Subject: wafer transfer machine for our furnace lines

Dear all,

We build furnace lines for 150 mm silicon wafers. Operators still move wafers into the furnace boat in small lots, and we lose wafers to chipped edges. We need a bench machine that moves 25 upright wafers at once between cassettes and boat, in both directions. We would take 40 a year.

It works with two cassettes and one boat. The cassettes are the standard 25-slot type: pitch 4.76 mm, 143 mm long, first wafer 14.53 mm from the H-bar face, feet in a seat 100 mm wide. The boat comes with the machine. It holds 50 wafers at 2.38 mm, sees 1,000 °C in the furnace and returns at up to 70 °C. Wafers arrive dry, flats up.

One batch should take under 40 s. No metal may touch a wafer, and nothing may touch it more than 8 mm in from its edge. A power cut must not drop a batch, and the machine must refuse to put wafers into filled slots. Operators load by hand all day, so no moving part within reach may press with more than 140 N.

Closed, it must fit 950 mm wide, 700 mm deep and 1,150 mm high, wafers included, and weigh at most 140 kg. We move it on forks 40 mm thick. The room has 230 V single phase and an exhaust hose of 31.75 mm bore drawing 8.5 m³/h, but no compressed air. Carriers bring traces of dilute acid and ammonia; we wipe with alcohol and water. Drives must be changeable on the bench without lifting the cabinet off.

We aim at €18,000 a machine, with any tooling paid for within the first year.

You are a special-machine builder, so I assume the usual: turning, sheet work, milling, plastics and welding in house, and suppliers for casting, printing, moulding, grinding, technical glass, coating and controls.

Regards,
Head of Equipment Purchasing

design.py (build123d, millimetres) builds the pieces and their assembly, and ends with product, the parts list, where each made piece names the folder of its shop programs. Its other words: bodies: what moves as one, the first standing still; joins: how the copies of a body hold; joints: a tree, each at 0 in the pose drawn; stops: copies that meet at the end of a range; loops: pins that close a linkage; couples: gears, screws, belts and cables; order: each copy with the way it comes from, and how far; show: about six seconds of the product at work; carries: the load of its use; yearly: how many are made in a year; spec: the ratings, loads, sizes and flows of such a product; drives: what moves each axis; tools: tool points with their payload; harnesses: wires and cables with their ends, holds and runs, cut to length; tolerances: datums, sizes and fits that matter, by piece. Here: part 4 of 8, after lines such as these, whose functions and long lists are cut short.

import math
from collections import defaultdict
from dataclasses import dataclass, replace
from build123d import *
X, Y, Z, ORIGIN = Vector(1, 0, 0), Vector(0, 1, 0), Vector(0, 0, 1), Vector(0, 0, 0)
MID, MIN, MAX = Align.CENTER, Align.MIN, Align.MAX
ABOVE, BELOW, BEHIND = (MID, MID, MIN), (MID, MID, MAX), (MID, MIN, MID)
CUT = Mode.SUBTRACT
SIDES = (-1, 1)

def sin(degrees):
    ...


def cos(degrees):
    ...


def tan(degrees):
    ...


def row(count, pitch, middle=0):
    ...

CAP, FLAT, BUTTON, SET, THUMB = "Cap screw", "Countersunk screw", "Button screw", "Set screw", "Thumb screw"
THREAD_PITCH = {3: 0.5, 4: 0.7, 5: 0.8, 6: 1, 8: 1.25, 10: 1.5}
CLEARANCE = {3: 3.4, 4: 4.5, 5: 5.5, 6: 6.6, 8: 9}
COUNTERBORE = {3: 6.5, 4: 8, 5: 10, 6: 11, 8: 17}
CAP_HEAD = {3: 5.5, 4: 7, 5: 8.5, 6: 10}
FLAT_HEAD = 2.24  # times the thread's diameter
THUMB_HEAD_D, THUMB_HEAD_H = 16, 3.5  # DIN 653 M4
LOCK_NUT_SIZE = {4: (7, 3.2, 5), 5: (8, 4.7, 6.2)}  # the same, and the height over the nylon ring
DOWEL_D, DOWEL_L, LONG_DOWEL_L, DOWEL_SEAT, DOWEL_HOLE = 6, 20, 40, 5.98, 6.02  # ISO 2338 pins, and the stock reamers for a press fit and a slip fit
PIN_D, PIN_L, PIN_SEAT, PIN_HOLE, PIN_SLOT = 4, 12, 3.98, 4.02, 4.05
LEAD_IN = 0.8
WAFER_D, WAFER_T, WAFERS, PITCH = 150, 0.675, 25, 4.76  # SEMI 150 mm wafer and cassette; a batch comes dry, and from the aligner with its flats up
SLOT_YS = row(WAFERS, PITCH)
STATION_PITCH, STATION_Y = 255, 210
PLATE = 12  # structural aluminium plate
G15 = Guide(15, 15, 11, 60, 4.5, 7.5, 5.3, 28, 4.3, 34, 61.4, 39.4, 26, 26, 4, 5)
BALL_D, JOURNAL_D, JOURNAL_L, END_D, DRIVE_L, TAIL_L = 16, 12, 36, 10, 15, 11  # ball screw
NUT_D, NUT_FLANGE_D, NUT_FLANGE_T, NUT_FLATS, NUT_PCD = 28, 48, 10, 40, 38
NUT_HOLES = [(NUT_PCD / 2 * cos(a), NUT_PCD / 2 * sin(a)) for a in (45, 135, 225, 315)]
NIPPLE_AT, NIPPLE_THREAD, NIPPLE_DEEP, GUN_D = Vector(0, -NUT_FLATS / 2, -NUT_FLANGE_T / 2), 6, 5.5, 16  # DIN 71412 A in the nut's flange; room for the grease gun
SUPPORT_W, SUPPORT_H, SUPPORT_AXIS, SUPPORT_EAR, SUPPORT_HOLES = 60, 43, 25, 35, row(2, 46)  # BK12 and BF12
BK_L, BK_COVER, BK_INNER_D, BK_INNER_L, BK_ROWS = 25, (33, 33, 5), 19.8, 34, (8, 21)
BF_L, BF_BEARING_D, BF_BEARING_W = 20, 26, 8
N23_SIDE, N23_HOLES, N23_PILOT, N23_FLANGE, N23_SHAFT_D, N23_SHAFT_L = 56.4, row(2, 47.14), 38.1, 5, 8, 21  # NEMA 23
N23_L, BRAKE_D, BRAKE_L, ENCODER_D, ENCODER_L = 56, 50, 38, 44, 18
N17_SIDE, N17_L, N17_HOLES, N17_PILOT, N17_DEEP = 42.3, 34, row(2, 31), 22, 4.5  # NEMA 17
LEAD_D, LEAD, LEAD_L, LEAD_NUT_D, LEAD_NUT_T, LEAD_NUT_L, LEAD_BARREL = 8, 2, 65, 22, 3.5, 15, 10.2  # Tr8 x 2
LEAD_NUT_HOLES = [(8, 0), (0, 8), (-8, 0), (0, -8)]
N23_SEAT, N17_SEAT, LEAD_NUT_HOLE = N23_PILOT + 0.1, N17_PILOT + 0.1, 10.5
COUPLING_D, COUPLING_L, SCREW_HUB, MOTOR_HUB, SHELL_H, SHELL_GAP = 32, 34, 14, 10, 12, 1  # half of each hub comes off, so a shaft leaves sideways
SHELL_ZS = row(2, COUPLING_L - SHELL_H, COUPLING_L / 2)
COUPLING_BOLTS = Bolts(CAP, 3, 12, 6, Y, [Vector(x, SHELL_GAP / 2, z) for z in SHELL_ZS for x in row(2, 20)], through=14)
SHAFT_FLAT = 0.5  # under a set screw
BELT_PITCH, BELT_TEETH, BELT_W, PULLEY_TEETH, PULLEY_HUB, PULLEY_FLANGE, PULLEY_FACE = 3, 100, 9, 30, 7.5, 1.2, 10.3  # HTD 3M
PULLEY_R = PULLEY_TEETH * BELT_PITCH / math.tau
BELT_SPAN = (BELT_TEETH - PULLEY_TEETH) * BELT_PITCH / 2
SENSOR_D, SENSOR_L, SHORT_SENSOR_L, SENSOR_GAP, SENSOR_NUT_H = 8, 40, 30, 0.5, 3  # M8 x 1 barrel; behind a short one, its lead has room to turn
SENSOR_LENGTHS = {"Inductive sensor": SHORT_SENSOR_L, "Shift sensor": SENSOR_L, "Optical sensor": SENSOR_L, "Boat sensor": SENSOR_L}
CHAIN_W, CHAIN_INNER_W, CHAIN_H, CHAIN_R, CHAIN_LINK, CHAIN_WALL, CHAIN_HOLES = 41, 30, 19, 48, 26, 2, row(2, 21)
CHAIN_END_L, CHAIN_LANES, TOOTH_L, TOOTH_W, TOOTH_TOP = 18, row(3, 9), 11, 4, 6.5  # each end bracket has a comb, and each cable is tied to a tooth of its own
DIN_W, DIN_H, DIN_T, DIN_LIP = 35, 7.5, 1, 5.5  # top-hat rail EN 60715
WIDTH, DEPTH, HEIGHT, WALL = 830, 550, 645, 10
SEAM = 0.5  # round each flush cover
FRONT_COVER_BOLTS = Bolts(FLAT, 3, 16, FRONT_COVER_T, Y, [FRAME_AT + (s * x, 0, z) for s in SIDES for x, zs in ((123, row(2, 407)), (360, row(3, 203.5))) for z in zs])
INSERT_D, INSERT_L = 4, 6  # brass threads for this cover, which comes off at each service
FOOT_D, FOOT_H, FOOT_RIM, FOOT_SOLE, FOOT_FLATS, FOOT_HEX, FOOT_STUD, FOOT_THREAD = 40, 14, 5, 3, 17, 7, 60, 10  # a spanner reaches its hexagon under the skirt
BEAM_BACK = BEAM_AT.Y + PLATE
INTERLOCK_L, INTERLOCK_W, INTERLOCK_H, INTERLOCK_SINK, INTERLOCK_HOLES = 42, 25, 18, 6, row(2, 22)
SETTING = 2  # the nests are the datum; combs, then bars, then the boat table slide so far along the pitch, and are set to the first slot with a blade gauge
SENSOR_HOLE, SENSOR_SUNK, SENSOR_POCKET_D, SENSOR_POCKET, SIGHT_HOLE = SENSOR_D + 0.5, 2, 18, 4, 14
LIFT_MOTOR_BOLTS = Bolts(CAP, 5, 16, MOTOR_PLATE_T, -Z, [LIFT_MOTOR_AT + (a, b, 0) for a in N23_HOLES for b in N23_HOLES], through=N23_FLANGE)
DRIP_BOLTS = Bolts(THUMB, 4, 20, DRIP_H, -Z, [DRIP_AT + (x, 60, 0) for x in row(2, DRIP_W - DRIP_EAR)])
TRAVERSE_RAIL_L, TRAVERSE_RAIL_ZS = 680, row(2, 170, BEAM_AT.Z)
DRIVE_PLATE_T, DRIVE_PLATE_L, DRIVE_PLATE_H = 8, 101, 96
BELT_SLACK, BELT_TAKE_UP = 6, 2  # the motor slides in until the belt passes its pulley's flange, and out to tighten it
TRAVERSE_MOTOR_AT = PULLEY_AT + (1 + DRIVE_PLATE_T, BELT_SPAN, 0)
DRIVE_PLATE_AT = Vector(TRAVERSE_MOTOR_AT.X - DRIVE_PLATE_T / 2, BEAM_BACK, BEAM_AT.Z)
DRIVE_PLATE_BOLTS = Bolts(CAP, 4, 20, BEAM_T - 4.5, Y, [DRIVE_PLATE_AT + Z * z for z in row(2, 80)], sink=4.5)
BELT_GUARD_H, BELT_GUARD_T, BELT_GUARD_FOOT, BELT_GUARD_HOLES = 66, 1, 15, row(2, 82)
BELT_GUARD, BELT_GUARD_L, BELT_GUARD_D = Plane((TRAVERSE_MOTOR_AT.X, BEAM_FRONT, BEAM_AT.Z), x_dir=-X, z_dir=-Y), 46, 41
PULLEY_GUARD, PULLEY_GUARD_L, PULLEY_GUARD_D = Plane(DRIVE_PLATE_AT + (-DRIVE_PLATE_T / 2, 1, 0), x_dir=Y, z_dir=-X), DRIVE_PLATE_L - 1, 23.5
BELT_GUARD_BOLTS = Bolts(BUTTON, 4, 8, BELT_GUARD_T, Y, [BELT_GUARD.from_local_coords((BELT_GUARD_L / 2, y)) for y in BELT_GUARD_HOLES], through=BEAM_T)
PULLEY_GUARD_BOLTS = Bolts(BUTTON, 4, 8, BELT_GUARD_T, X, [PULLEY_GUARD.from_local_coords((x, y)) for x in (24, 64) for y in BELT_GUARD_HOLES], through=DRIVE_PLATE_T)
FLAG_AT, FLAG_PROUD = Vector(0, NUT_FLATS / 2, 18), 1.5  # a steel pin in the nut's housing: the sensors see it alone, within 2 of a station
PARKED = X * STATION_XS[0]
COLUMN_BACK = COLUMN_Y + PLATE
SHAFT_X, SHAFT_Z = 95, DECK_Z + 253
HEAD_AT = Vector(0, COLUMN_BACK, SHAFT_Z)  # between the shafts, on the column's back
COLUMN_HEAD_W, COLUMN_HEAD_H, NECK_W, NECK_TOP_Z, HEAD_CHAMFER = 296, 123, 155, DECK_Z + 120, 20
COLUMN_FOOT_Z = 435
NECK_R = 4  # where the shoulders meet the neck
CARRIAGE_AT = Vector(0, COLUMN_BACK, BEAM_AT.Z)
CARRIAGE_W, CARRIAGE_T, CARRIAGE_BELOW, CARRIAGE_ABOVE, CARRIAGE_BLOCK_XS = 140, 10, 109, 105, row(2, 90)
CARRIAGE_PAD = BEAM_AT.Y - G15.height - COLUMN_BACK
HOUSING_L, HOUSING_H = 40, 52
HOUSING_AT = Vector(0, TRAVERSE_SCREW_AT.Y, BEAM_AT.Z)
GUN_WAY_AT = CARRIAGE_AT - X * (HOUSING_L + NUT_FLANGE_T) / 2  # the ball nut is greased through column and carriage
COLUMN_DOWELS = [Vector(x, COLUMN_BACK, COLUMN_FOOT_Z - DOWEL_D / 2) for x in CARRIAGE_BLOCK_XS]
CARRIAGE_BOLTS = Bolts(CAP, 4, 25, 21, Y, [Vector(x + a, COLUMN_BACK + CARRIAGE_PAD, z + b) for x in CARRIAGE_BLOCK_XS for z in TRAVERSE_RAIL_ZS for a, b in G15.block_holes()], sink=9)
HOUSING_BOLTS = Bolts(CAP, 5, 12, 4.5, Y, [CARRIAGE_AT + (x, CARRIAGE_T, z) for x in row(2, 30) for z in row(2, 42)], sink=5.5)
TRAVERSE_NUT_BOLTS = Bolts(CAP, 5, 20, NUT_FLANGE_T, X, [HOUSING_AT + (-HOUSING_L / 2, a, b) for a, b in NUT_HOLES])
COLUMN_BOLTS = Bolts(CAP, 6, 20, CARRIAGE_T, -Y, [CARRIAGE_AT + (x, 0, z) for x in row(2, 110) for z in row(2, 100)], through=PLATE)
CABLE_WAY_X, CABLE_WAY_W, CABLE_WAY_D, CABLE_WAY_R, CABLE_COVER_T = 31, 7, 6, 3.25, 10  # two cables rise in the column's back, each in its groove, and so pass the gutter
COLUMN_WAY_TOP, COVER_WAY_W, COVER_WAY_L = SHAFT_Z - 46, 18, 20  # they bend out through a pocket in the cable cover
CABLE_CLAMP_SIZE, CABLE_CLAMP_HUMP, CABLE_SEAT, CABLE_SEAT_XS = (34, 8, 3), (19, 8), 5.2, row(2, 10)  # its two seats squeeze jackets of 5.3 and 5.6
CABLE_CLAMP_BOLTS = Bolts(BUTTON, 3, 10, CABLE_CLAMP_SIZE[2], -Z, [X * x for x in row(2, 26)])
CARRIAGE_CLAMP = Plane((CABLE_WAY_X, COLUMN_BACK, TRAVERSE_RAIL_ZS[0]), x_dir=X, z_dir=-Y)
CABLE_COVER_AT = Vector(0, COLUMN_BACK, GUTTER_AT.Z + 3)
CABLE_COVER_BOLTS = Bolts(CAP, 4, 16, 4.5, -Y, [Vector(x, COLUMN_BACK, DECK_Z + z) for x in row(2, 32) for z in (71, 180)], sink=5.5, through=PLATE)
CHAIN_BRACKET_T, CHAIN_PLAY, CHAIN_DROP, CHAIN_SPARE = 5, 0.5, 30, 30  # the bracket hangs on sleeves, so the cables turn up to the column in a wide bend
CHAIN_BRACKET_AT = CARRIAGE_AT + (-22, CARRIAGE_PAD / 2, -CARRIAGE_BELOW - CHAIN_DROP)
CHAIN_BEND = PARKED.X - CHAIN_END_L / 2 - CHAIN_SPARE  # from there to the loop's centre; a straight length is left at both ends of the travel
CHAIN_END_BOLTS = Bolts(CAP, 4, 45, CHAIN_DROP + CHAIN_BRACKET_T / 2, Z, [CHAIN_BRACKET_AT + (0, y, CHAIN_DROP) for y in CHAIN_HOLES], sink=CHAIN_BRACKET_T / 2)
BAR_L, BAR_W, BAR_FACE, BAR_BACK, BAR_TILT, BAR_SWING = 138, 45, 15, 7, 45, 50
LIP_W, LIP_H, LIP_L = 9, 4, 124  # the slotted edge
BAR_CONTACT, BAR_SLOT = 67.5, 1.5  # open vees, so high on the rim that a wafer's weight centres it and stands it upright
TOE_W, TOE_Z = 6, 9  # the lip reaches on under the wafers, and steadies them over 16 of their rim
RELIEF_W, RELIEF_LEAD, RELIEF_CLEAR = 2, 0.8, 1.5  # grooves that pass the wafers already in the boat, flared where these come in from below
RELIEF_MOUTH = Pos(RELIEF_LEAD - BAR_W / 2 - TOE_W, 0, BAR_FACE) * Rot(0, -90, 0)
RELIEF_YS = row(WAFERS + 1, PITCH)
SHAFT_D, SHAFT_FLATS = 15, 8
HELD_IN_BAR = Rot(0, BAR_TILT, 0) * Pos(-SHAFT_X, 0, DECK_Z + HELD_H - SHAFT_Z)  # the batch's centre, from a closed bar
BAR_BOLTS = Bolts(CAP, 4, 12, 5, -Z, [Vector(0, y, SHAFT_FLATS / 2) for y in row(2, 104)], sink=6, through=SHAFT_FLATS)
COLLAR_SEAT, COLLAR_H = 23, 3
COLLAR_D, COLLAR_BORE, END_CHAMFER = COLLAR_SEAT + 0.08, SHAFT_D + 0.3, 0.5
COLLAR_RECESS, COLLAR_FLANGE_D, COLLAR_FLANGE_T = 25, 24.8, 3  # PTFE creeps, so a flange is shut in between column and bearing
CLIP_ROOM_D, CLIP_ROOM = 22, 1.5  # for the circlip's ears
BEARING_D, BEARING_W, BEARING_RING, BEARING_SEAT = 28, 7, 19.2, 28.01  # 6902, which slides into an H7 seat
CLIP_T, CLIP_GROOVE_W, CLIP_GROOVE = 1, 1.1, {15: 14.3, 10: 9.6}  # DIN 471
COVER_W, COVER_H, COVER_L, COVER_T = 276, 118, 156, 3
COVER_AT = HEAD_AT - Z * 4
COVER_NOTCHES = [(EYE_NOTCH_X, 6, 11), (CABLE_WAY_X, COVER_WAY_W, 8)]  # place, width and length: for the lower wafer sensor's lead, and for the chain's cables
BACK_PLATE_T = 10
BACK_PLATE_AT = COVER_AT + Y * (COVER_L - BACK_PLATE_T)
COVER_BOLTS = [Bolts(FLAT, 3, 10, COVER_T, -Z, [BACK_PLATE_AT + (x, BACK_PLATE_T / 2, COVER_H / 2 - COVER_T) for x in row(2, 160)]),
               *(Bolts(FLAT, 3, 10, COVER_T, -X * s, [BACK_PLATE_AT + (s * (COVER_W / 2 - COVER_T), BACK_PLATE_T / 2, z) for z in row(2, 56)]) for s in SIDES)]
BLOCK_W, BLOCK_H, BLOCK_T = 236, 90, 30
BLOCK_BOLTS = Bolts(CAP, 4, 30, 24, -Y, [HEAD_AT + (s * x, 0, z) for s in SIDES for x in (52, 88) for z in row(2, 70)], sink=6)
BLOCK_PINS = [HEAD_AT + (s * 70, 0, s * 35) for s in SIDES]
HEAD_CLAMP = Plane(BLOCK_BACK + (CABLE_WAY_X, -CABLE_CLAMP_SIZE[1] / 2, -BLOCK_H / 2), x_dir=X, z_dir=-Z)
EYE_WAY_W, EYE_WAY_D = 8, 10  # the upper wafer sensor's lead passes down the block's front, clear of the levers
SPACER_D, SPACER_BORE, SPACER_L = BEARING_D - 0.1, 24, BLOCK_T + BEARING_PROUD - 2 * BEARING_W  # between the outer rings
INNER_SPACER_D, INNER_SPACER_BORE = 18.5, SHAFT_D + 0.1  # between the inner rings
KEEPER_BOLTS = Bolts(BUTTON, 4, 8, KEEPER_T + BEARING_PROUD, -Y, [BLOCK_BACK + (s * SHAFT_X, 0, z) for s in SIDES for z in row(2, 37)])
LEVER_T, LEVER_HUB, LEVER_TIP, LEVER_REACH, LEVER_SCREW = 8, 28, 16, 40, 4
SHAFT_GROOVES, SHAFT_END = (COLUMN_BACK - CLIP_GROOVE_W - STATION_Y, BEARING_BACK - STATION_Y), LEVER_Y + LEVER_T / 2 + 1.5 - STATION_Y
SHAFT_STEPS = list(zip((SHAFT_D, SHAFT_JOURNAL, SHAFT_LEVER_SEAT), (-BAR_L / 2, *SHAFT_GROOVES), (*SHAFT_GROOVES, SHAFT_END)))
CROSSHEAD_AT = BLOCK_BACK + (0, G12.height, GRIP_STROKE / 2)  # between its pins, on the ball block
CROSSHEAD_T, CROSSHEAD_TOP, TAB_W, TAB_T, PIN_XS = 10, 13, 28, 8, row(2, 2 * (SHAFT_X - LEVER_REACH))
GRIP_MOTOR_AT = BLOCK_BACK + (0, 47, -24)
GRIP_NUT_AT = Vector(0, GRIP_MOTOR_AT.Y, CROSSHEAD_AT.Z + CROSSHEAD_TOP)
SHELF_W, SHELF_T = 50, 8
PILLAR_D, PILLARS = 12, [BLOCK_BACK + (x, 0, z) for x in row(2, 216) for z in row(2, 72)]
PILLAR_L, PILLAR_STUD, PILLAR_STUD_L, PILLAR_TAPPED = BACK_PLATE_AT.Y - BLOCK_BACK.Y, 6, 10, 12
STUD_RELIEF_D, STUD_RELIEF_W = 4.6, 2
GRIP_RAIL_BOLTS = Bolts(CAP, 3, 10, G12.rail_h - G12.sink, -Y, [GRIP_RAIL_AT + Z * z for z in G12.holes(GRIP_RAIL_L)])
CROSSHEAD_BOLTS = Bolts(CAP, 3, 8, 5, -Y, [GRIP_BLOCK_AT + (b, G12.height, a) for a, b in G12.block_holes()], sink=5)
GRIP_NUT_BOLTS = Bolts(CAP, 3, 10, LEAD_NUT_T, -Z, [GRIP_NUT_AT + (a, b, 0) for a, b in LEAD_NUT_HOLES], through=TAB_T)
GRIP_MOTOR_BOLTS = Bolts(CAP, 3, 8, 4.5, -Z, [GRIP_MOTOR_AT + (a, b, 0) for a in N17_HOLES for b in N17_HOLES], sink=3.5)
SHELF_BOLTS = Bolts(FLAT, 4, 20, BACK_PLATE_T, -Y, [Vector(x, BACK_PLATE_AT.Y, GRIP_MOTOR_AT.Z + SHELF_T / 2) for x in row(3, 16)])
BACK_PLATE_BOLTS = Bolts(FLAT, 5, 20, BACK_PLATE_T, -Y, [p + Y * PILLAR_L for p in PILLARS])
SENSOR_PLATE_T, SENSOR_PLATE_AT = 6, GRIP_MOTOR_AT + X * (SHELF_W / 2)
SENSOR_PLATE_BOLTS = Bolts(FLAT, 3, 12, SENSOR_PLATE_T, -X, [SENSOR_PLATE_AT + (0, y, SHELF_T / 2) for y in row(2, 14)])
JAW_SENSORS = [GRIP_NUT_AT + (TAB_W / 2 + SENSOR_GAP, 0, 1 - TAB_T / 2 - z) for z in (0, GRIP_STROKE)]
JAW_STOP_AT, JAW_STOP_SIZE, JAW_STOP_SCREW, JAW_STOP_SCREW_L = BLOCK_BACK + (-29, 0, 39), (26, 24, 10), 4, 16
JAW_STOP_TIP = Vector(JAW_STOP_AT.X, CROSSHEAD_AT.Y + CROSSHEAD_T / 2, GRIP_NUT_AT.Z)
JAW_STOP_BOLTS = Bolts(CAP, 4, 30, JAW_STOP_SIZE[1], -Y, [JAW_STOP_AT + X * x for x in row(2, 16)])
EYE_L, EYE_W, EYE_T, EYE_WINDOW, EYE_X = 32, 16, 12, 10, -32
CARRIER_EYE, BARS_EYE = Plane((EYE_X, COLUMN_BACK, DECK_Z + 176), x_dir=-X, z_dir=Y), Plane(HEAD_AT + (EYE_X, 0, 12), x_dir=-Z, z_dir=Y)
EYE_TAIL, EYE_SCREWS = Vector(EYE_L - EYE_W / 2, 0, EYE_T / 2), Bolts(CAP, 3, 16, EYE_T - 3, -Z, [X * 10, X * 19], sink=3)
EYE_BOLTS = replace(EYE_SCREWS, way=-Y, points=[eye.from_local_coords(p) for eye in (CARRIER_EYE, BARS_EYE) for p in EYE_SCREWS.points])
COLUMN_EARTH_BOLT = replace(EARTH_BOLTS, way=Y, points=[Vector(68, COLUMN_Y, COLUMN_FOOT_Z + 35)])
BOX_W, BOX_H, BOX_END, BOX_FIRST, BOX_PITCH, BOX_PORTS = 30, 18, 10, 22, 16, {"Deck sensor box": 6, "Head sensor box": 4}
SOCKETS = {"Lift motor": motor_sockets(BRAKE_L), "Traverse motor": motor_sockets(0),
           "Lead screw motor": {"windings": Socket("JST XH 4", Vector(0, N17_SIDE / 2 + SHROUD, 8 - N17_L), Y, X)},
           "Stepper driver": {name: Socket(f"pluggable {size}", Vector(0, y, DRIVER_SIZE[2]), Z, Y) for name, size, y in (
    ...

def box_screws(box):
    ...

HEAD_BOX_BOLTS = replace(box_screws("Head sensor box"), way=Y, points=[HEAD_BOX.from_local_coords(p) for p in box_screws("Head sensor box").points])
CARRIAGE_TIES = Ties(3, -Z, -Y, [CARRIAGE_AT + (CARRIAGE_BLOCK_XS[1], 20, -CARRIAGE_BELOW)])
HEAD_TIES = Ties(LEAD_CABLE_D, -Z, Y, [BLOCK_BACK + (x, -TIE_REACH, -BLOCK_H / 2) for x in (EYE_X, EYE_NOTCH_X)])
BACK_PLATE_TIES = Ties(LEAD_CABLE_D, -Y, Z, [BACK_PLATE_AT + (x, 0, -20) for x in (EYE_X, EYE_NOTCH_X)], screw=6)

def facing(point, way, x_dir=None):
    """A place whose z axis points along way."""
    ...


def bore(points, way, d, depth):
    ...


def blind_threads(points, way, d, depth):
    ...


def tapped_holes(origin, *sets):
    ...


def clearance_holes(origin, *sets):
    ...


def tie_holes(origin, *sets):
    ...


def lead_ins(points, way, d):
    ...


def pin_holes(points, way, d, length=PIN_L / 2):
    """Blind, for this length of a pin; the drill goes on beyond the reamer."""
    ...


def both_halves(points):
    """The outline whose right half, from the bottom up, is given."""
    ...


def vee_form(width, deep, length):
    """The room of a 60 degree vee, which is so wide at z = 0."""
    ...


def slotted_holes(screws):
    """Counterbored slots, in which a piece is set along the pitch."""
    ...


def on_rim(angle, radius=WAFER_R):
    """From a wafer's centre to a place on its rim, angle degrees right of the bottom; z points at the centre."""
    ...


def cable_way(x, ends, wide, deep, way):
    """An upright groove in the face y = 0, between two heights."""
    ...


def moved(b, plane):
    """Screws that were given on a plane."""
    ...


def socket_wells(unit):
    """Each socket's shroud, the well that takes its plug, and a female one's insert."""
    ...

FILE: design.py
def make_traverse_motor_plate():
    motor, travel = TRAVERSE_MOTOR_AT.Y - BEAM_BACK + (BELT_TAKE_UP - BELT_SLACK) / 2, BELT_SLACK + BELT_TAKE_UP
    with BuildPart() as plate:
        with BuildSketch(Plane.YZ):
            Rectangle(DRIVE_PLATE_L, DRIVE_PLATE_H, align=(MIN, MID))
            with Locations((motor, 0)):  # the motor slides in slots to tighten the belt
                SlotCenterToCenter(travel, N23_PILOT + 0.4, mode=CUT)
            with Locations(*[(motor + a, b) for a in N23_HOLES for b in N23_HOLES]):
                SlotCenterToCenter(travel, CLEARANCE[5], mode=CUT)
        extrude(amount=DRIVE_PLATE_T / 2, both=True)
        tapped_holes(DRIVE_PLATE_AT, DRIVE_PLATE_BOLTS, PULLEY_GUARD_BOLTS)
    return plate.part


def bent_guard(plane, length, deep, screws):
    """A hat of sheet on two feet, with a flap that closes one end. The bends' inner radius is one thickness."""
    t, half, foot = BELT_GUARD_T, BELT_GUARD_H / 2, BELT_GUARD_FOOT
    with BuildPart() as guard:
        with BuildSketch(Plane.YZ) as hat:
            Polygon(*both_halves([(half - t, deep - t), (half - t, 0), (half + foot, 0), (half + foot, t), (half, t), (half, deep)]), align=None)
            for levels, radius in (((t, deep - t), t), ((0, deep), 2 * t)):
                fillet([v for v in hat.vertices() if round(v.Y, 3) in levels and round(abs(v.X), 3) in (half - t, half)], radius)
        extrude(amount=length - 2 * t)
        with BuildSketch(Plane.XZ):
            with Locations((length - 2 * t, deep - 2 * t)):
                Circle(2 * t)
                Circle(t, mode=CUT)
                Rectangle(2 * t, 2 * t, align=(MIN, MIN), mode=Mode.INTERSECT)
            with Locations((length, t)):
                Rectangle(t, deep - 3 * t, align=(MAX, MIN))
        extrude(amount=half - 3 * t, both=True)
        bore([plane.to_local_coords(p) for p in screws.points], Z, CLEARANCE[screws.d], t)
    return guard.part


def make_belt_guard():  # over the screw's pulley, which lies under the column's slot
    return bent_guard(BELT_GUARD, BELT_GUARD_L, BELT_GUARD_D, BELT_GUARD_BOLTS)


def make_pulley_guard():  # over the motor's pulley and the belt behind the beam
    return bent_guard(PULLEY_GUARD, PULLEY_GUARD_L, PULLEY_GUARD_D, PULLEY_GUARD_BOLTS)


def make_carriage():
    between_pads = TRAVERSE_RAIL_ZS[1] - TRAVERSE_RAIL_ZS[0] - G15.block_w - 6
    with BuildPart() as carriage:
        with Locations((0, 0, -CARRIAGE_BELOW)):
            Box(CARRIAGE_W, CARRIAGE_PAD, CARRIAGE_BELOW + CARRIAGE_ABOVE, align=(MID, MIN, MIN))
        with Locations((0, CARRIAGE_T, 0)):
            Box(CARRIAGE_W, CARRIAGE_PAD, between_pads, align=BEHIND, mode=CUT)
        bore([p - CARRIAGE_AT for p in COLUMN_DOWELS], Y, DOWEL_SEAT, CARRIAGE_PAD)
        bore([GUN_WAY_AT - CARRIAGE_AT], Y, GUN_D, CARRIAGE_T)
        clearance_holes(CARRIAGE_AT, CARRIAGE_BOLTS, HOUSING_BOLTS, COLUMN_BOLTS)
        tapped_holes(CARRIAGE_AT, CHAIN_END_BOLTS, moved(CABLE_CLAMP_BOLTS, CARRIAGE_CLAMP), CARRIAGE_TIES.bolts)
    return carriage.part


def make_nut_housing():
    front = COLUMN_BACK + CARRIAGE_T - HOUSING_AT.Y
    with BuildPart() as housing:
        with BuildSketch(Plane.YZ):
            with Locations((front, 0)):
                Rectangle(NUT_FLATS / 2 - front, HOUSING_H, align=(MIN, MID))
            Circle(NUT_D / 2, mode=CUT)
        extrude(amount=HOUSING_L / 2, both=True)
        lead_ins([-X * HOUSING_L / 2], X, NUT_D)
        bore([FLAG_AT], -Y, PIN_SEAT, PIN_L - FLAG_PROUD + 1)
        tapped_holes(HOUSING_AT, HOUSING_BOLTS, TRAVERSE_NUT_BOLTS)
    return housing.part


# ================================================================ column and head
def make_column():
    wide, high = COLUMN_HEAD_W / 2, COLUMN_HEAD_H / 2
    with BuildPart() as column:
        with BuildSketch(Plane.XZ) as outline:
            Polygon(*both_halves([(NECK_W / 2, COLUMN_FOOT_Z - SHAFT_Z), (NECK_W / 2, NECK_TOP_Z - SHAFT_Z), (wide, -high),
                                  (wide, high - HEAD_CHAMFER), (wide - HEAD_CHAMFER, high)]), align=None)
            fillet(outline.vertices().group_by(Axis.Y)[1], NECK_R)
            with GridLocations(2 * SHAFT_X, 0, 2, 1):
                Circle(COLLAR_SEAT / 2, mode=CUT)
        extrude(amount=PLATE)
        bore([X * s * SHAFT_X for s in SIDES], -Y, COLLAR_RECESS, COLLAR_FLANGE_T)
        bore([eye.origin - HEAD_AT for eye in (CARRIER_EYE, BARS_EYE)], -Y, EYE_WINDOW, PLATE)  # behind wafers and bars
        for x in CABLE_SEAT_XS:
            cable_way(CABLE_WAY_X + x, (-SHAFT_Z, COLUMN_WAY_TOP - SHAFT_Z), CABLE_WAY_W, CABLE_WAY_D, -Y)
        bore([GUN_WAY_AT - HEAD_AT], -Y, GUN_D, PLATE)  # under the deck
        pin_holes([p - HEAD_AT for p in BLOCK_PINS], -Y, PIN_HOLE)
        tapped_holes(HEAD_AT, COLUMN_BOLTS, COLUMN_EARTH_BOLT, CABLE_COVER_BOLTS, BLOCK_BOLTS, EYE_BOLTS)
    return column.part


def make_cable_cover():
    length = COVER_AT.Z - COVER_H / 2 - SEAM - CABLE_COVER_AT.Z
    with BuildPart() as cover:
        with BuildSketch(Plane.XZ):
            Rectangle(NECK_W, length, align=(MID, MIN))
            with Locations((EYE_X + EYE_W / 2 + 1, CARRIER_EYE.origin.Z - EYE_W - CABLE_COVER_AT.Z)):  # room for the sensor
                RectangleRounded(NECK_W, length, 6, align=(MAX, MIN), mode=CUT)
        extrude(amount=-CABLE_COVER_T)
        cable_way(CABLE_WAY_X, (length - COVER_WAY_L, length + COVER_WAY_L), COVER_WAY_W, CABLE_WAY_D, Y)
        clearance_holes(CABLE_COVER_AT, CABLE_COVER_BOLTS)
    return cover.part


def make_shaft_collar():
    with BuildPart() as collar:
        Cylinder(COLLAR_FLANGE_D / 2, COLLAR_FLANGE_T, align=ABOVE)
        Cylinder(COLLAR_D / 2, PLATE + COLLAR_H, align=ABOVE)
        chamfer(collar.edges().sort_by(Axis.Z)[-1], END_CHAMFER)
        Hole(COLLAR_BORE / 2)
        bore([ORIGIN], Z, CLIP_ROOM_D, CLIP_ROOM)
    return collar.part


def make_head_block():
    shafts = [Vector(s * SHAFT_X, 0, 0) for s in SIDES]
    with BuildPart() as block:
        with BuildSketch(Plane.XZ):
            RectangleRounded(BLOCK_W, BLOCK_H, 3)
            with GridLocations(92, 0, 2, 1):
                RectangleRounded(52, 46, 8, mode=CUT)
        extrude(amount=-BLOCK_T)
        cable_way(EYE_X, (-BLOCK_H, 0), EYE_WAY_W, EYE_WAY_D, Y)
        bore(shafts, Y, BEARING_SEAT, BLOCK_T)
        lead_ins(shafts, Y, BEARING_SEAT)
        lead_ins([p + Y * BLOCK_T for p in shafts], -Y, BEARING_SEAT)
        pin_holes([p - HEAD_AT for p in BLOCK_PINS], Y, PIN_SEAT)
        blind_threads([p - HEAD_AT for p in PILLARS], -Y, PILLAR_STUD, PILLAR_TAPPED)
        clearance_holes(HEAD_AT, BLOCK_BOLTS)
        tapped_holes(HEAD_AT, GRIP_RAIL_BOLTS, JAW_STOP_BOLTS, KEEPER_BOLTS, moved(CABLE_CLAMP_BOLTS, HEAD_CLAMP))
        tie_holes(HEAD_AT, HEAD_TIES)
    return block.part


def make_bearing_spacer():
    return make_ring(SPACER_BORE, SPACER_D, SPACER_L)


def make_inner_spacer():
    return make_ring(INNER_SPACER_BORE, INNER_SPACER_D, SPACER_L)


def make_gripper_shaft():
    """Along y, from the middle of its bar."""
    with BuildPart() as shaft:
        with BuildSketch() as profile:
            for d, start, stop in SHAFT_STEPS:
                with Locations((0, start)):
                    Rectangle(d / 2, stop - start, align=(MIN, MIN))
            chamfer([profile.vertices().group_by(Axis.Y)[k].sort_by(Axis.X)[-1] for k in (0, -1)], END_CHAMFER)
            with Locations(*[(CLIP_GROOVE[SHAFT_D] / 2, y) for y in SHAFT_GROOVES]):
                Rectangle(1, CLIP_GROOVE_W, align=(MIN, MIN), mode=CUT)
        revolve(axis=Axis.Y)
        with Locations(*[(0, 0, s * (SHAFT_FLATS + SHAFT_D) / 2) for s in SIDES]):
            Box(SHAFT_D, BAR_L + SETTING, SHAFT_D, mode=CUT)  # the bar is set along these flats
        with Locations((0, SHAFT_END, SHAFT_FLAT - SHAFT_D / 2)):  # for the lever's set screw
            Box(SHAFT_D, LEVER_T + 1, SHAFT_D, align=(MID, MAX, MAX), mode=CUT)
        tapped_holes(ORIGIN, BAR_BOLTS)
    return shaft.part


def make_gripper_bar():
    """About its shaft's axis; z looks at the wafers."""
    contact, reach = HELD_IN_BAR * on_rim(BAR_CONTACT), 2 * (LIP_W + TOE_W)
    slot, mouth = vee_form(WAFER_T, BAR_SLOT, reach), vee_form(RELIEF_W, RELIEF_LEAD, reach)
    with BuildPart() as bar:
        with BuildSketch(Plane.XZ):
            with Locations((0, -BAR_BACK)):
                Rectangle(BAR_W, BAR_BACK + BAR_FACE, align=(MID, MIN))
                Rectangle(SHAFT_D + 0.1, BAR_BACK + SHAFT_FLATS / 2, align=(MID, MIN), mode=CUT)
        extrude(amount=BAR_L / 2, both=True)
        with Locations((-BAR_W / 2 - TOE_W, 0, TOE_Z)):
            Box(LIP_W + TOE_W, LIP_L, BAR_FACE + LIP_H - TOE_Z, align=(MIN, MID, MIN))
        with Locations(contact * Pos(0, 0, BAR_SLOT)):  # the crest follows the wafers' rim
            Box(reach, BAR_L, reach, align=ABOVE, mode=CUT)
        slotted_holes(BAR_BOLTS)
        for form, where, ys in ((slot, contact, SLOT_YS), (mouth, RELIEF_MOUTH, RELIEF_YS)):
            with Locations(*[where * Pos(0, y, 0) for y in ys]):
                add(form, mode=CUT)
        with Locations(*[HELD_IN_BAR * Pos(0, y, 0) for y in RELIEF_YS]):
            Box(WAFER_D + 2 * RELIEF_CLEAR, RELIEF_W, WAFER_D, mode=CUT)
    return bar.part


LEVER_SCREW_WAY = Vector(-cos(90 - BAR_TILT - BAR_SWING / 2), 0, -sin(90 - BAR_TILT - BAR_SWING / 2))  # square to the shaft's flat


def make_gripper_lever():
    """About its shaft's axis, the arm along x."""
    far = LEVER_REACH + 5.5
    with BuildPart() as lever:
        with BuildSketch(Plane.XZ) as outline:
            Circle(LEVER_HUB / 2)
            with Locations((far / 2, 0)):
                SlotCenterToCenter(far, LEVER_TIP)
            fillet([v for v in outline.vertices() if 0 < v.X < LEVER_HUB / 2 and abs(v.Y) > 1], 6)
            Circle(SHAFT_D / 2, mode=CUT)
            with Locations(((far + LEVER_REACH - 1) / 2, 0)):
                SlotCenterToCenter(far - LEVER_REACH + 1, DOWEL_D + 0.06, mode=CUT)
        extrude(amount=LEVER_T / 2, both=True)
        bore([ORIGIN], LEVER_SCREW_WAY, LEVER_SCREW, LEVER_HUB)
    return lever.part


def make_crosshead():
    nut, arm = GRIP_NUT_AT - CROSSHEAD_AT, PIN_XS[1] + 8
    with BuildPart() as crosshead:
        with BuildSketch(Plane.XZ):
            Polygon(*both_halves([(18, -20), (arm, -8), (arm, CROSSHEAD_TOP)]), align=None)
        extrude(amount=-CROSSHEAD_T)
        with Locations((0, 0, CROSSHEAD_TOP)):
            Box(TAB_W, nut.Y + TAB_W / 2, TAB_T, align=(MID, MIN, MAX))
        bore([nut], -Z, LEAD_NUT_HOLE, TAB_T)
        bore([(x, 0, 0) for x in PIN_XS], Y, DOWEL_SEAT, CROSSHEAD_T)
        clearance_holes(CROSSHEAD_AT, CROSSHEAD_BOLTS)
        tapped_holes(CROSSHEAD_AT, GRIP_NUT_BOLTS)
    return crosshead.part


def make_grip_motor_shelf():
    back = BACK_PLATE_AT.Y - GRIP_MOTOR_AT.Y
    with BuildPart() as shelf:
        with BuildSketch():
            with Locations((0, back)):
                Rectangle(SHELF_W, back + 22, align=(MID, MAX))
            Circle(N17_SEAT / 2, mode=CUT)  # NEMA 17 pilot
        extrude(amount=SHELF_T)
        clearance_holes(GRIP_MOTOR_AT, GRIP_MOTOR_BOLTS)
        tapped_holes(GRIP_MOTOR_AT, SHELF_BOLTS, SENSOR_PLATE_BOLTS)
    return shelf.part

def make_jaw_sensor_plate():
    with BuildPart() as plate:
        with BuildSketch(Plane.YZ):
            with Locations((0, -2)):
                RectangleRounded(26, 64, 3, align=(MID, MIN))
        extrude(amount=SENSOR_PLATE_T)
        bore([(0, 0, p.Z - SENSOR_PLATE_AT.Z) for p in JAW_SENSORS], X, SENSOR_HOLE, SENSOR_PLATE_T)
        clearance_holes(SENSOR_PLATE_AT, SENSOR_PLATE_BOLTS)
    return plate.part


def make_jaw_stop_block():  # its screw sets the closed gap
    with BuildPart() as block:
        Box(*JAW_STOP_SIZE, align=BEHIND)
        bore([JAW_STOP_TIP - JAW_STOP_AT], Z, JAW_STOP_SCREW, JAW_STOP_SCREW_L)
        clearance_holes(JAW_STOP_AT, JAW_STOP_BOLTS)
    return block.part


def make_head_pillar():
    with BuildPart() as pillar:
        with BuildSketch():
            RegularPolygon(PILLAR_D / 2, 6, major_radius=False)
        extrude(amount=PILLAR_L)
        Cylinder(PILLAR_STUD / 2, PILLAR_STUD_L, align=BELOW)
        chamfer(pillar.edges().sort_by(Axis.Z)[0], LEAD_IN)
        with BuildSketch():  # thread relief
            Circle(PILLAR_STUD / 2)
            Circle(STUD_RELIEF_D / 2, mode=CUT)
        extrude(amount=-STUD_RELIEF_W, mode=CUT)
        blind_threads([Z * PILLAR_L], -Z, BACK_PLATE_BOLTS.d, PILLAR_TAPPED)
    return pillar.part


def cover_outline(inset, play=0):
    """The head cover's eight-sided section, inset from its outer face; play is left on the five sides without screws."""
    wide, high, cut = COVER_W / 2 - inset, COVER_H / 2 - inset, HEAD_CHAMFER - inset * (1 - tan(22.5)) + play / cos(45)
    with BuildSketch(Plane.XZ) as outline:
        Polygon(*both_halves([(wide - cut + play, play - high), (wide, cut - high), (wide, high - cut), (wide - cut, high)]), align=None)
        fillet(outline.vertices(), 2 * COVER_T - inset)
    return outline.sketch


def make_head_back_plate():
    outline = cover_outline(COVER_T, SEAM)
    with BuildPart() as plate:
        extrude(outline, amount=BACK_PLATE_T, dir=Y)
        clearance_holes(BACK_PLATE_AT, BACK_PLATE_BOLTS, SHELF_BOLTS)
        tapped_holes(BACK_PLATE_AT, HEAD_BOX_BOLTS, BACK_PLATE_TIES.bolts, *COVER_BOLTS)
    return plate.part


def make_head_cover():
    """One sheet, bent hot and welded along the middle of its underside."""
    outer, inner = cover_outline(0), cover_outline(COVER_T)
    with BuildPart() as cover:
        extrude(outer, amount=COVER_L, dir=Y)
        extrude(inner, amount=COVER_L, dir=Y, mode=CUT)
        for x, wide, long in COVER_NOTCHES:
            with Locations((x, 0, -COVER_H / 2)):
                Box(wide, long, 2 * COVER_T, align=BEHIND, mode=CUT)
        clearance_holes(COVER_AT, *COVER_BOLTS)
    return cover.part


# ================================================================ bought parts, to their catalogue sizes
def hexagon_socket(top, across, deep):
    with BuildPart() as socket:
        with BuildSketch(Plane.XY.offset(top)):
            RegularPolygon(across / 2, 6, major_radius=False)
        extrude(amount=-deep)
    return socket.part


def make_screw(kind, d, length):
    top = {CAP: d, BUTTON: 0.55 * d, FLAT: 0, SET: 0}[kind]
    socket = hexagon_socket(top, {CAP: 0.8, BUTTON: 0.6, FLAT: 0.6, SET: 0.5}[kind] * d, 0.4 * d)
    with BuildPart() as screw:
        Cylinder(d / 2, length, align=BELOW)
        if kind == CAP:
            Cylinder(CAP_HEAD[d] / 2, top, align=ABOVE)
        elif kind == BUTTON:
            Cylinder(0.95 * d, top, align=ABOVE)
            fillet(screw.edges().sort_by(Axis.Z)[-1], 0.45 * d)
        elif kind == FLAT:
            Cone(d / 2, FLAT_HEAD * d / 2, (FLAT_HEAD - 1) * d / 2, align=BELOW)
        add(socket, mode=CUT)
    return screw.part


def make_thumb_screw():
    with BuildPart() as screw:
        Cylinder(THUMB_HEAD_D / 2, THUMB_HEAD_H, align=ABOVE)
        chamfer(screw.edges().filter_by(GeomType.CIRCLE), 0.4)
        Cylinder(DRIP_BOLTS.d / 2, DRIP_BOLTS.length, align=BELOW)
    return screw.part


def make_nut(d, across, high):
    with BuildPart() as nut:
        with BuildSketch():
            RegularPolygon(across / 2, 6, major_radius=False)
            Circle(d / 2, mode=CUT)
        extrude(amount=high)
    return nut.part


def make_lock_nut(d):
    across, hexagon, high = LOCK_NUT_SIZE[d]
    with BuildPart() as nut:
        add(make_nut(d, across, hexagon))
        add(make_ring(d, across - 0.5, high))
    return nut.part


def make_ring(inside, outside, high):
    with BuildPart() as ring:
        Cylinder(outside / 2, high, align=ABOVE)
        Hole(inside / 2)
    return ring.part


def make_threaded_insert(length):
    with BuildPart() as insert:
        Cylinder(INSERT_D / 2, length, align=BELOW)
        Hole(FRONT_COVER_BOLTS.d / 2)
    return insert.part


def make_dowel(d, length):
    with BuildPart() as dowel:
        Cylinder(d / 2, length, align=ABOVE)
        chamfer(dowel.edges().filter_by(GeomType.CIRCLE), d / 10)
    return dowel.part


def make_grease_nipple():  # DIN 71412 A
    flats, hexagon, top = 7, 3, 10.5
    with BuildPart() as nipple:
        Cylinder(NIPPLE_THREAD / 2, NIPPLE_DEEP, align=BELOW)
        chamfer(nipple.edges().group_by(Axis.Z)[0], 0.6)
        with BuildSketch():
            RegularPolygon(flats / 2, 6, major_radius=False, rotation=30)
        extrude(amount=hexagon)
        with BuildSketch(Plane.XZ):
            Polygon((0, hexagon), (3, hexagon), (2.45, 4.4), (2.45, 5.8), (3.25, 6.8), (3.25, 7.9), (1.6, top), (0, top), align=None)
        revolve(axis=Axis.Z)
        bore([Z * top], -Z, 2, 1)
        with Locations((0, 0, top - 0.9)):
            Sphere(0.9)  # the ball that closes it
        bore([Z * hexagon], -Z, 2.5, NIPPLE_DEEP + hexagon)
    return nipple.part


def make_circlip(d):
    with BuildPart() as clip:
        add(make_ring(CLIP_GROOVE[d], d + 3.6, CLIP_T))
        Box(d, 2, 3 * CLIP_T, align=(MIN, MID, MID), mode=CUT)
    return clip.part


def make_foot_stud():
    with BuildPart() as stud:
        with Locations((0, 0, FOOT_SOLE - FOOT_H)):
            Cylinder(FOOT_THREAD / 2, FOOT_STUD + FOOT_H - FOOT_SOLE, align=ABOVE)
        chamfer(stud.edges().sort_by(Axis.Z)[-1], THREAD_PITCH[FOOT_THREAD] * 0.6)
    return stud.part


def make_foot_base():
    with BuildPart() as base:
        with Locations((0, 0, -FOOT_H)):
            Cylinder(FOOT_D / 2, FOOT_RIM, align=ABOVE)
            fillet(base.edges().sort_by(Axis.Z)[-1], FOOT_RIM * 0.4)
            chamfer(base.edges().sort_by(Axis.Z)[0], 0.6)
            with Locations((0, 0, FOOT_RIM)):
                Cone(FOOT_D * 0.36, FOOT_FLATS * 0.58, FOOT_H - FOOT_RIM - FOOT_HEX, align=ABOVE)
        with BuildSketch():
            RegularPolygon(FOOT_FLATS / 2, 6, major_radius=False)
        extrude(amount=-FOOT_HEX)
        bore([Z * (FOOT_SOLE - FOOT_H)], Z, FOOT_THREAD, FOOT_H)
    return base.part


def rail_bar(guide, length, play):
    w, n, h = guide.rail_w / 2 + play, guide.waist / 2 + play, guide.rail_h
    with BuildPart() as bar:
        with BuildSketch(Plane.YZ):
            Polygon(*both_halves([(w, -play), (w, 0.45 * h), (n, 0.58 * h), (n, 0.68 * h), (w, 0.8 * h), (w, h + play)]), align=None)
        extrude(amount=length / 2, both=True)
    return bar.part


def make_rail(guide, length):
    bar = rail_bar(guide, length, 0)
    with BuildPart() as rail:
        add(bar)
        with Locations(*[(x, 0, guide.rail_h) for x in guide.holes(length)]):
            CounterBoreHole(guide.hole / 2, guide.head / 2, guide.sink)
    return rail.part


def make_ball_block(guide):
    bar, high = rail_bar(guide, guide.block_l, 0.05), guide.height - guide.gap
    with BuildPart() as block:
        with Locations((0, 0, guide.gap)):
            Box(guide.steel_l, guide.block_w, high, align=ABOVE)
            Box(guide.block_l, guide.block_w - 1, high - 1, align=ABOVE)  # end caps with wipers
        if guide is G15:
            with Locations(facing((guide.block_l / 2, 0, guide.height - 5), X)):  # its own grease nipple
                Cylinder(2.5, 2, align=ABOVE)
                Cone(2, 1.2, 5.3, align=ABOVE)
        add(bar, mode=CUT)
        bore([(a, b, guide.height) for a, b in guide.block_holes()], -Z, guide.thread, guide.deep)
    return block.part


def make_ball_screw(thread):
    with BuildPart() as screw:
        Cylinder(BALL_D / 2, thread, align=ABOVE)
        Cylinder(JOURNAL_D / 2, JOURNAL_L, align=BELOW)
        with Locations((0, 0, -JOURNAL_L - DRIVE_L)):
            Cylinder(END_D / 2, DRIVE_L + JOURNAL_L + thread + TAIL_L, align=ABOVE)
        with Locations((0, END_D / 2 - SHAFT_FLAT, -JOURNAL_L)):
            Box(END_D, END_D, DRIVE_L, align=(MID, MIN, MAX), mode=CUT)
        with BuildSketch(Plane.XY.offset(thread + BF_BEARING_W)):
            Circle(END_D)
            Circle(CLIP_GROOVE[END_D] / 2, mode=CUT)
        extrude(amount=CLIP_GROOVE_W, mode=CUT)
    return screw.part


def make_ball_nut(length):
    with BuildPart() as nut:
        with BuildSketch():
            Circle(NUT_FLANGE_D / 2)
            Rectangle(NUT_FLANGE_D + 2, NUT_FLATS, mode=Mode.INTERSECT)
            with Locations(*NUT_HOLES, *[(x, 0) for x in row(2, NUT_PCD)]):
                Circle(CLEARANCE[5] / 2, mode=CUT)
        extrude(amount=-NUT_FLANGE_T)
        Cylinder(NUT_D / 2 - 0.01, length - NUT_FLANGE_T, align=ABOVE)
        Hole(BALL_D / 2)
        bore([NIPPLE_AT], Y, NIPPLE_THREAD, NIPPLE_DEEP + 2)
        bore([NIPPLE_AT], Y, 3, NUT_FLATS / 2)  # the grease's way to the balls
    return nut.part


def support_block(length, middle, rows, seat):
    with BuildPart() as block:
        with Locations((0, -SUPPORT_AXIS, middle)):
            Box(SUPPORT_W, SUPPORT_EAR, length, align=BEHIND)
            Box(SUPPORT_EAR, SUPPORT_H, length, align=BEHIND)
        bore([(x, -SUPPORT_AXIS, -r) for x in SUPPORT_HOLES for r in rows], Y, CLEARANCE[6], SUPPORT_H)
        Hole(seat / 2)
    return block.part


def make_fixed_support():
    block = support_block(BK_L, -2 - BK_L / 2, BK_ROWS, BK_INNER_D + 0.1)
    with BuildPart() as support:
        add(block)
        with Locations((0, 0, -2 - BK_L)):
            Box(*BK_COVER, align=BELOW)
        Hole((BK_INNER_D + 0.1) / 2)
    return support.part


def make_fixed_support_bearings():
    with BuildPart() as rings:
        Cylinder(BK_INNER_D / 2, BK_INNER_L, align=BELOW)
        Hole(JOURNAL_D / 2)
    return rings.part


def make_free_support_bearing():
    with BuildPart() as bearing:
        Cylinder(BF_BEARING_D / 2, BF_BEARING_W)
        chamfer(bearing.edges().filter_by(GeomType.CIRCLE), 0.4)
        with Locations(*[(0, 0, z) for z in row(2, BF_BEARING_W)]):  # shields
            Torus((BF_BEARING_D + END_D) / 4, 0.08 * (BF_BEARING_D - END_D), mode=CUT)
        Hole(END_D / 2)
    return bearing.part


def make_free_support():
    return support_block(BF_L, 0, [0], BF_BEARING_D + 0.06)


def make_nema23_case(unit, brake=0):
    corners = [(a, b, 0) for a in N23_HOLES for b in N23_HOLES]
    with BuildPart() as case:
        Box(N23_SIDE, N23_SIDE, N23_L, align=BELOW)
        chamfer(case.edges().filter_by(Axis.Z), 3)
        if brake:
            Cylinder(BRAKE_D / 2, N23_L + brake, align=BELOW)
        Cylinder(ENCODER_D / 2, N23_L + brake + ENCODER_L, align=BELOW)
        with Locations((0, 0, -N23_FLANGE)):
            with GridLocations(N23_SIDE, N23_SIDE, 2, 2):
                Box(19, 19, N23_L - N23_FLANGE, align=BELOW, mode=CUT)  # room for the screws
        Cylinder(N23_PILOT / 2, 1.6, align=ABOVE)
        socket_wells(unit)
        bore(corners, -Z, LIFT_MOTOR_BOLTS.d if brake else 5.1, N23_FLANGE)
        bore([Z * 2], -Z, N23_SHAFT_D + 0.1, 43)
    return case.part


def make_nema23_shaft():
    with BuildPart() as shaft:
        with Locations((0, 0, N23_SHAFT_L)):
            Cylinder(N23_SHAFT_D / 2, N23_SHAFT_L + 40, align=BELOW)
        with Locations((N23_SHAFT_D / 2 - SHAFT_FLAT, 0, N23_SHAFT_L)):
            Box(N23_SHAFT_D, N23_SHAFT_D, 15, align=(MIN, MID, MAX), mode=CUT)
    return shaft.part


def make_lead_motor():
    with BuildPart() as case:
        Box(N17_SIDE, N17_SIDE, N17_L, align=BELOW)
        chamfer(case.edges().filter_by(Axis.Z), 4.5)
        Cylinder(N17_PILOT / 2, 2, align=ABOVE)
        bore([(a, b, 0) for a in N17_HOLES for b in N17_HOLES], -Z, 3, N17_DEEP)
        bore([Z * 2], -Z, LEAD_D + 0.1, 28)
        socket_wells("Lead screw motor")
    return case.part


def make_lead_screw():
    with BuildPart() as screw:
        with Locations((0, 0, LEAD_L)):
            Cylinder(LEAD_D / 2, LEAD_L + 25, align=BELOW)
    return screw.part


def make_lead_nut():
    with BuildPart() as nut:
        Cylinder(LEAD_NUT_D / 2, LEAD_NUT_T, align=ABOVE)
        Cylinder(LEAD_BARREL / 2, LEAD_NUT_L - LEAD_NUT_T, align=BELOW)
        Hole(LEAD_D / 2)
        bore([(a, b, 0) for a, b in LEAD_NUT_HOLES], Z, CLEARANCE[3], LEAD_NUT_T)
    return nut.part


def make_coupling():
    with BuildPart() as coupling:
        Cylinder(COUPLING_D / 2, COUPLING_L, align=ABOVE)
        with BuildSketch(Plane.XZ):
            with Locations(*[(COUPLING_D / 2, z) for z in row(3, 3, COUPLING_L / 2)]):
                Rectangle(11, 1.6)
        revolve(axis=Axis.Z, mode=CUT)
        bore([ORIGIN], Z, N23_SHAFT_D, COUPLING_L)
        bore([Z * COUPLING_L / 2], Z, END_D, COUPLING_L)
        with Locations(*[(0, SHELL_GAP / 2, z) for z in SHELL_ZS]):
            Box(COUPLING_D, COUPLING_D, SHELL_H, align=(MID, MAX, MID), mode=CUT)
        tapped_holes(ORIGIN, COUPLING_BOLTS)
    return coupling.part


def make_coupling_shell(bore_d):
    middle = Z * SHELL_ZS[0]
    with BuildPart() as shell:
        add(Pos(0, 0, (SEAM - SHELL_H) / 2) * make_ring(bore_d, COUPLING_D, SHELL_H - SEAM))
        with Locations((0, -SHELL_GAP / 2)):
            Box(COUPLING_D, COUPLING_D, SHELL_H, align=BEHIND, mode=CUT)
        bore([p - middle - Y * COUPLING_BOLTS.grip for p in COUPLING_BOLTS.points], -Y, 6, COUPLING_D)
        clearance_holes(middle, COUPLING_BOLTS)
    return shell.part


def make_pulley(bore_d):
    with BuildPart() as pulley:
        with BuildSketch(Plane.XY.offset(PULLEY_HUB + PULLEY_FLANGE)):
            Circle(PULLEY_R - 0.38)
            with PolarLocations(PULLEY_R - 0.38, PULLEY_TEETH):
                Rectangle(2.6, 2, mode=CUT)
        extrude(amount=PULLEY_FACE)
        with Locations((0, 0, PULLEY_HUB), (0, 0, PULLEY_HUB + PULLEY_FLANGE + PULLEY_FACE)):
            Cylinder(16, PULLEY_FLANGE, align=ABOVE)
        Cylinder(10, PULLEY_HUB, align=ABOVE)
        Hole(bore_d / 2)
        for way in (X, Y):
            bore([Z * PULLEY_HUB / 2], way, 4, 10)
    return pulley.part


def make_belt():
    with BuildPart() as belt:
        with BuildSketch():
            with Locations((BELT_SPAN / 2, 0)):
                SlotCenterToCenter(BELT_SPAN, 2 * (PULLEY_R + 0.8))
                SlotCenterToCenter(BELT_SPAN, 2 * (PULLEY_R - 0.38), mode=CUT)
                with GridLocations(BELT_PITCH, 2 * PULLEY_R - 1.4, round(BELT_SPAN / BELT_PITCH), 2):
                    Rectangle(1.6, 1.4)
            for centre, first in ((0, 90), (BELT_SPAN, -90)):
                with Locations((centre, 0)):
                    with PolarLocations(PULLEY_R - 0.7, PULLEY_TEETH // 2, first + 180 / PULLEY_TEETH, 180):
                        Rectangle(1.4, 1.6)
        extrude(amount=BELT_W / 2, both=True)
    return belt.part


def chain_band(high, wide):
    with BuildPart() as band:
        with BuildSketch(Plane.XZ):
            with Locations((CHAIN_BEND + STATION_PITCH, CHAIN_H / 2 + CHAIN_R)):
                SlotCenterToCenter(2 * STATION_PITCH, 2 * CHAIN_R + high)
                SlotCenterToCenter(2 * STATION_PITCH, 2 * CHAIN_R - high, mode=CUT)
            for end, run in ((CHAIN_END_L / 2, MAX), (PARKED.X - CHAIN_END_L / 2, MIN)):
                with Locations((end, CHAIN_H / 2 + CHAIN_R)):
                    Rectangle(WIDTH, 2 * CHAIN_R, align=(MIN, run), mode=CUT)
        extrude(amount=wide / 2, both=True)
    return band.part


def tie_comb(root):
    """At the end of a bracket; z = 0 is the chain's outer face, and the comb stands on z = root."""
    with BuildPart() as comb:
        with Locations((CHAIN_END_L / 2, 0, TOOTH_TOP)):
            Box(CHAIN_WALL, CHAIN_INNER_W, TOOTH_TOP - root, align=(MAX, MID, MAX))
            with Locations(*[Y * y for y in CHAIN_LANES]):
                Box(TOOTH_L, TOOTH_W, CHAIN_WALL, align=(MIN, MID, MAX))
                with Locations(X * TOOTH_L):
                    Box(CHAIN_WALL, TOOTH_W + 2, CHAIN_WALL, align=(MAX, MID, MAX))
    return comb.part


def make_drag_chain():
    outer, inner, comb = chain_band(CHAIN_H, CHAIN_W), chain_band(CHAIN_H - 2 * CHAIN_WALL, CHAIN_INNER_W), tie_comb(CHAIN_WALL)
    with BuildPart() as chain:
        add(outer)
        add(inner, mode=CUT)
        with Locations(*[(x, 0, CHAIN_H) for x in row(10, CHAIN_LINK, CHAIN_BEND / 2)]):
            Box(14, CHAIN_INNER_W, CHAIN_H, mode=CUT)  # windows between the cross bars
        with Locations((0, 0, CHAIN_H)):
            Box(CHAIN_END_L, CHAIN_INNER_W, CHAIN_H, mode=CUT)  # the fixed bracket is open
        add(comb)
        bore([Y * y for y in CHAIN_HOLES], Z, CLEARANCE[4], CHAIN_WALL)
    return chain.part


def make_chain_bracket():
    """The moving end, under the carriage: a plate with its comb, and two cheeks that take the first link between them."""
    high, gap, comb = CHAIN_BRACKET_T + CHAIN_PLAY + CHAIN_H, CHAIN_W + 2 * CHAIN_PLAY, tie_comb(-CHAIN_PLAY)
    with BuildPart() as bracket:
        with BuildSketch(Plane.XZ):
            Rectangle(CHAIN_END_L, high, align=(MID, MAX))
            with Locations((-CHAIN_END_L / 2 - CHAIN_H / 4, CHAIN_H / 2 - high)):
                SlotCenterToCenter(CHAIN_H / 2, CHAIN_H)
            with Locations((-(CHAIN_END_L + CHAIN_H) / 2, CHAIN_H / 2 - high)):
                Circle(3, mode=CUT)
        extrude(amount=gap / 2 + CHAIN_WALL, both=True)
        with Locations((0, 0, -CHAIN_BRACKET_T)):
            Box(3 * CHAIN_LINK, gap, high, align=BELOW, mode=CUT)
        with Locations(facing(Z * (CHAIN_H - high), -Z)):
            add(comb)
        clearance_holes(CHAIN_BRACKET_AT, CHAIN_END_BOLTS)
    return bracket.part


def make_sensor(unit):
    with BuildPart() as sensor:
        Cylinder(SENSOR_D / 2, SENSOR_LENGTHS[unit] - 3, align=BELOW)
        Cylinder(SENSOR_D / 2 - 1, SENSOR_LENGTHS[unit], align=BELOW)
    return sensor.part


def make_sensor_box(unit):
    """About its trunk's socket, with the ports along x."""
    last = list(SOCKETS[unit].values())[-1].at.X
    with BuildPart() as box:
        with BuildSketch():
            with Locations((last / 2, 0)):
                RectangleRounded(last + 2 * BOX_END, BOX_W, 3)
        extrude(amount=BOX_H)
        socket_wells(unit)
        clearance_holes(ORIGIN, box_screws(unit))
    return box.part


def make_wafer_sensor():
    """It looks along -z, through the face that it is screwed to."""
    with BuildPart() as sensor:
        with BuildSketch():
            with Locations((EYE_TAIL.X, 0)):
                RectangleRounded(EYE_L, EYE_W, 2, align=(MAX, MID))
        extrude(amount=EYE_T)
        bore([ORIGIN], Z, EYE_WINDOW - 1, 0.5)  # lens
        clearance_holes(ORIGIN, EYE_SCREWS)
    return sensor.part


def make_interlock():
    with BuildPart() as case:
        with BuildSketch():
            RectangleRounded(INTERLOCK_L, INTERLOCK_W, 3)
        extrude(amount=INTERLOCK_H)
        with Locations(*[(x, 0, INTERLOCK_H) for x in INTERLOCK_HOLES]):
            CounterBoreHole(CLEARANCE[4] / 2, COUNTERBORE[4] / 2, INTERLOCK_SINK)
    return case.part


def make_interlock_switch():
    with BuildPart() as switch:
        add(make_interlock())
        socket_wells("Interlock switch")
    return switch.part


def make_din_rail(length, at, screws):
    with BuildPart() as rail:
        with BuildSketch(Plane.YZ):
            Polygon(*both_halves([(13.5, 0), (13.5, DIN_H - DIN_T), (DIN_W / 2, DIN_H - DIN_T), (DIN_W / 2, DIN_H), (12.5, DIN_H), (12.5, DIN_T)]), align=None)
        extrude(amount=length / 2, both=True)
        bore([X * (p - at).X for p in screws.points], Z, CLEARANCE[screws.d], DIN_T)
    return rail.part
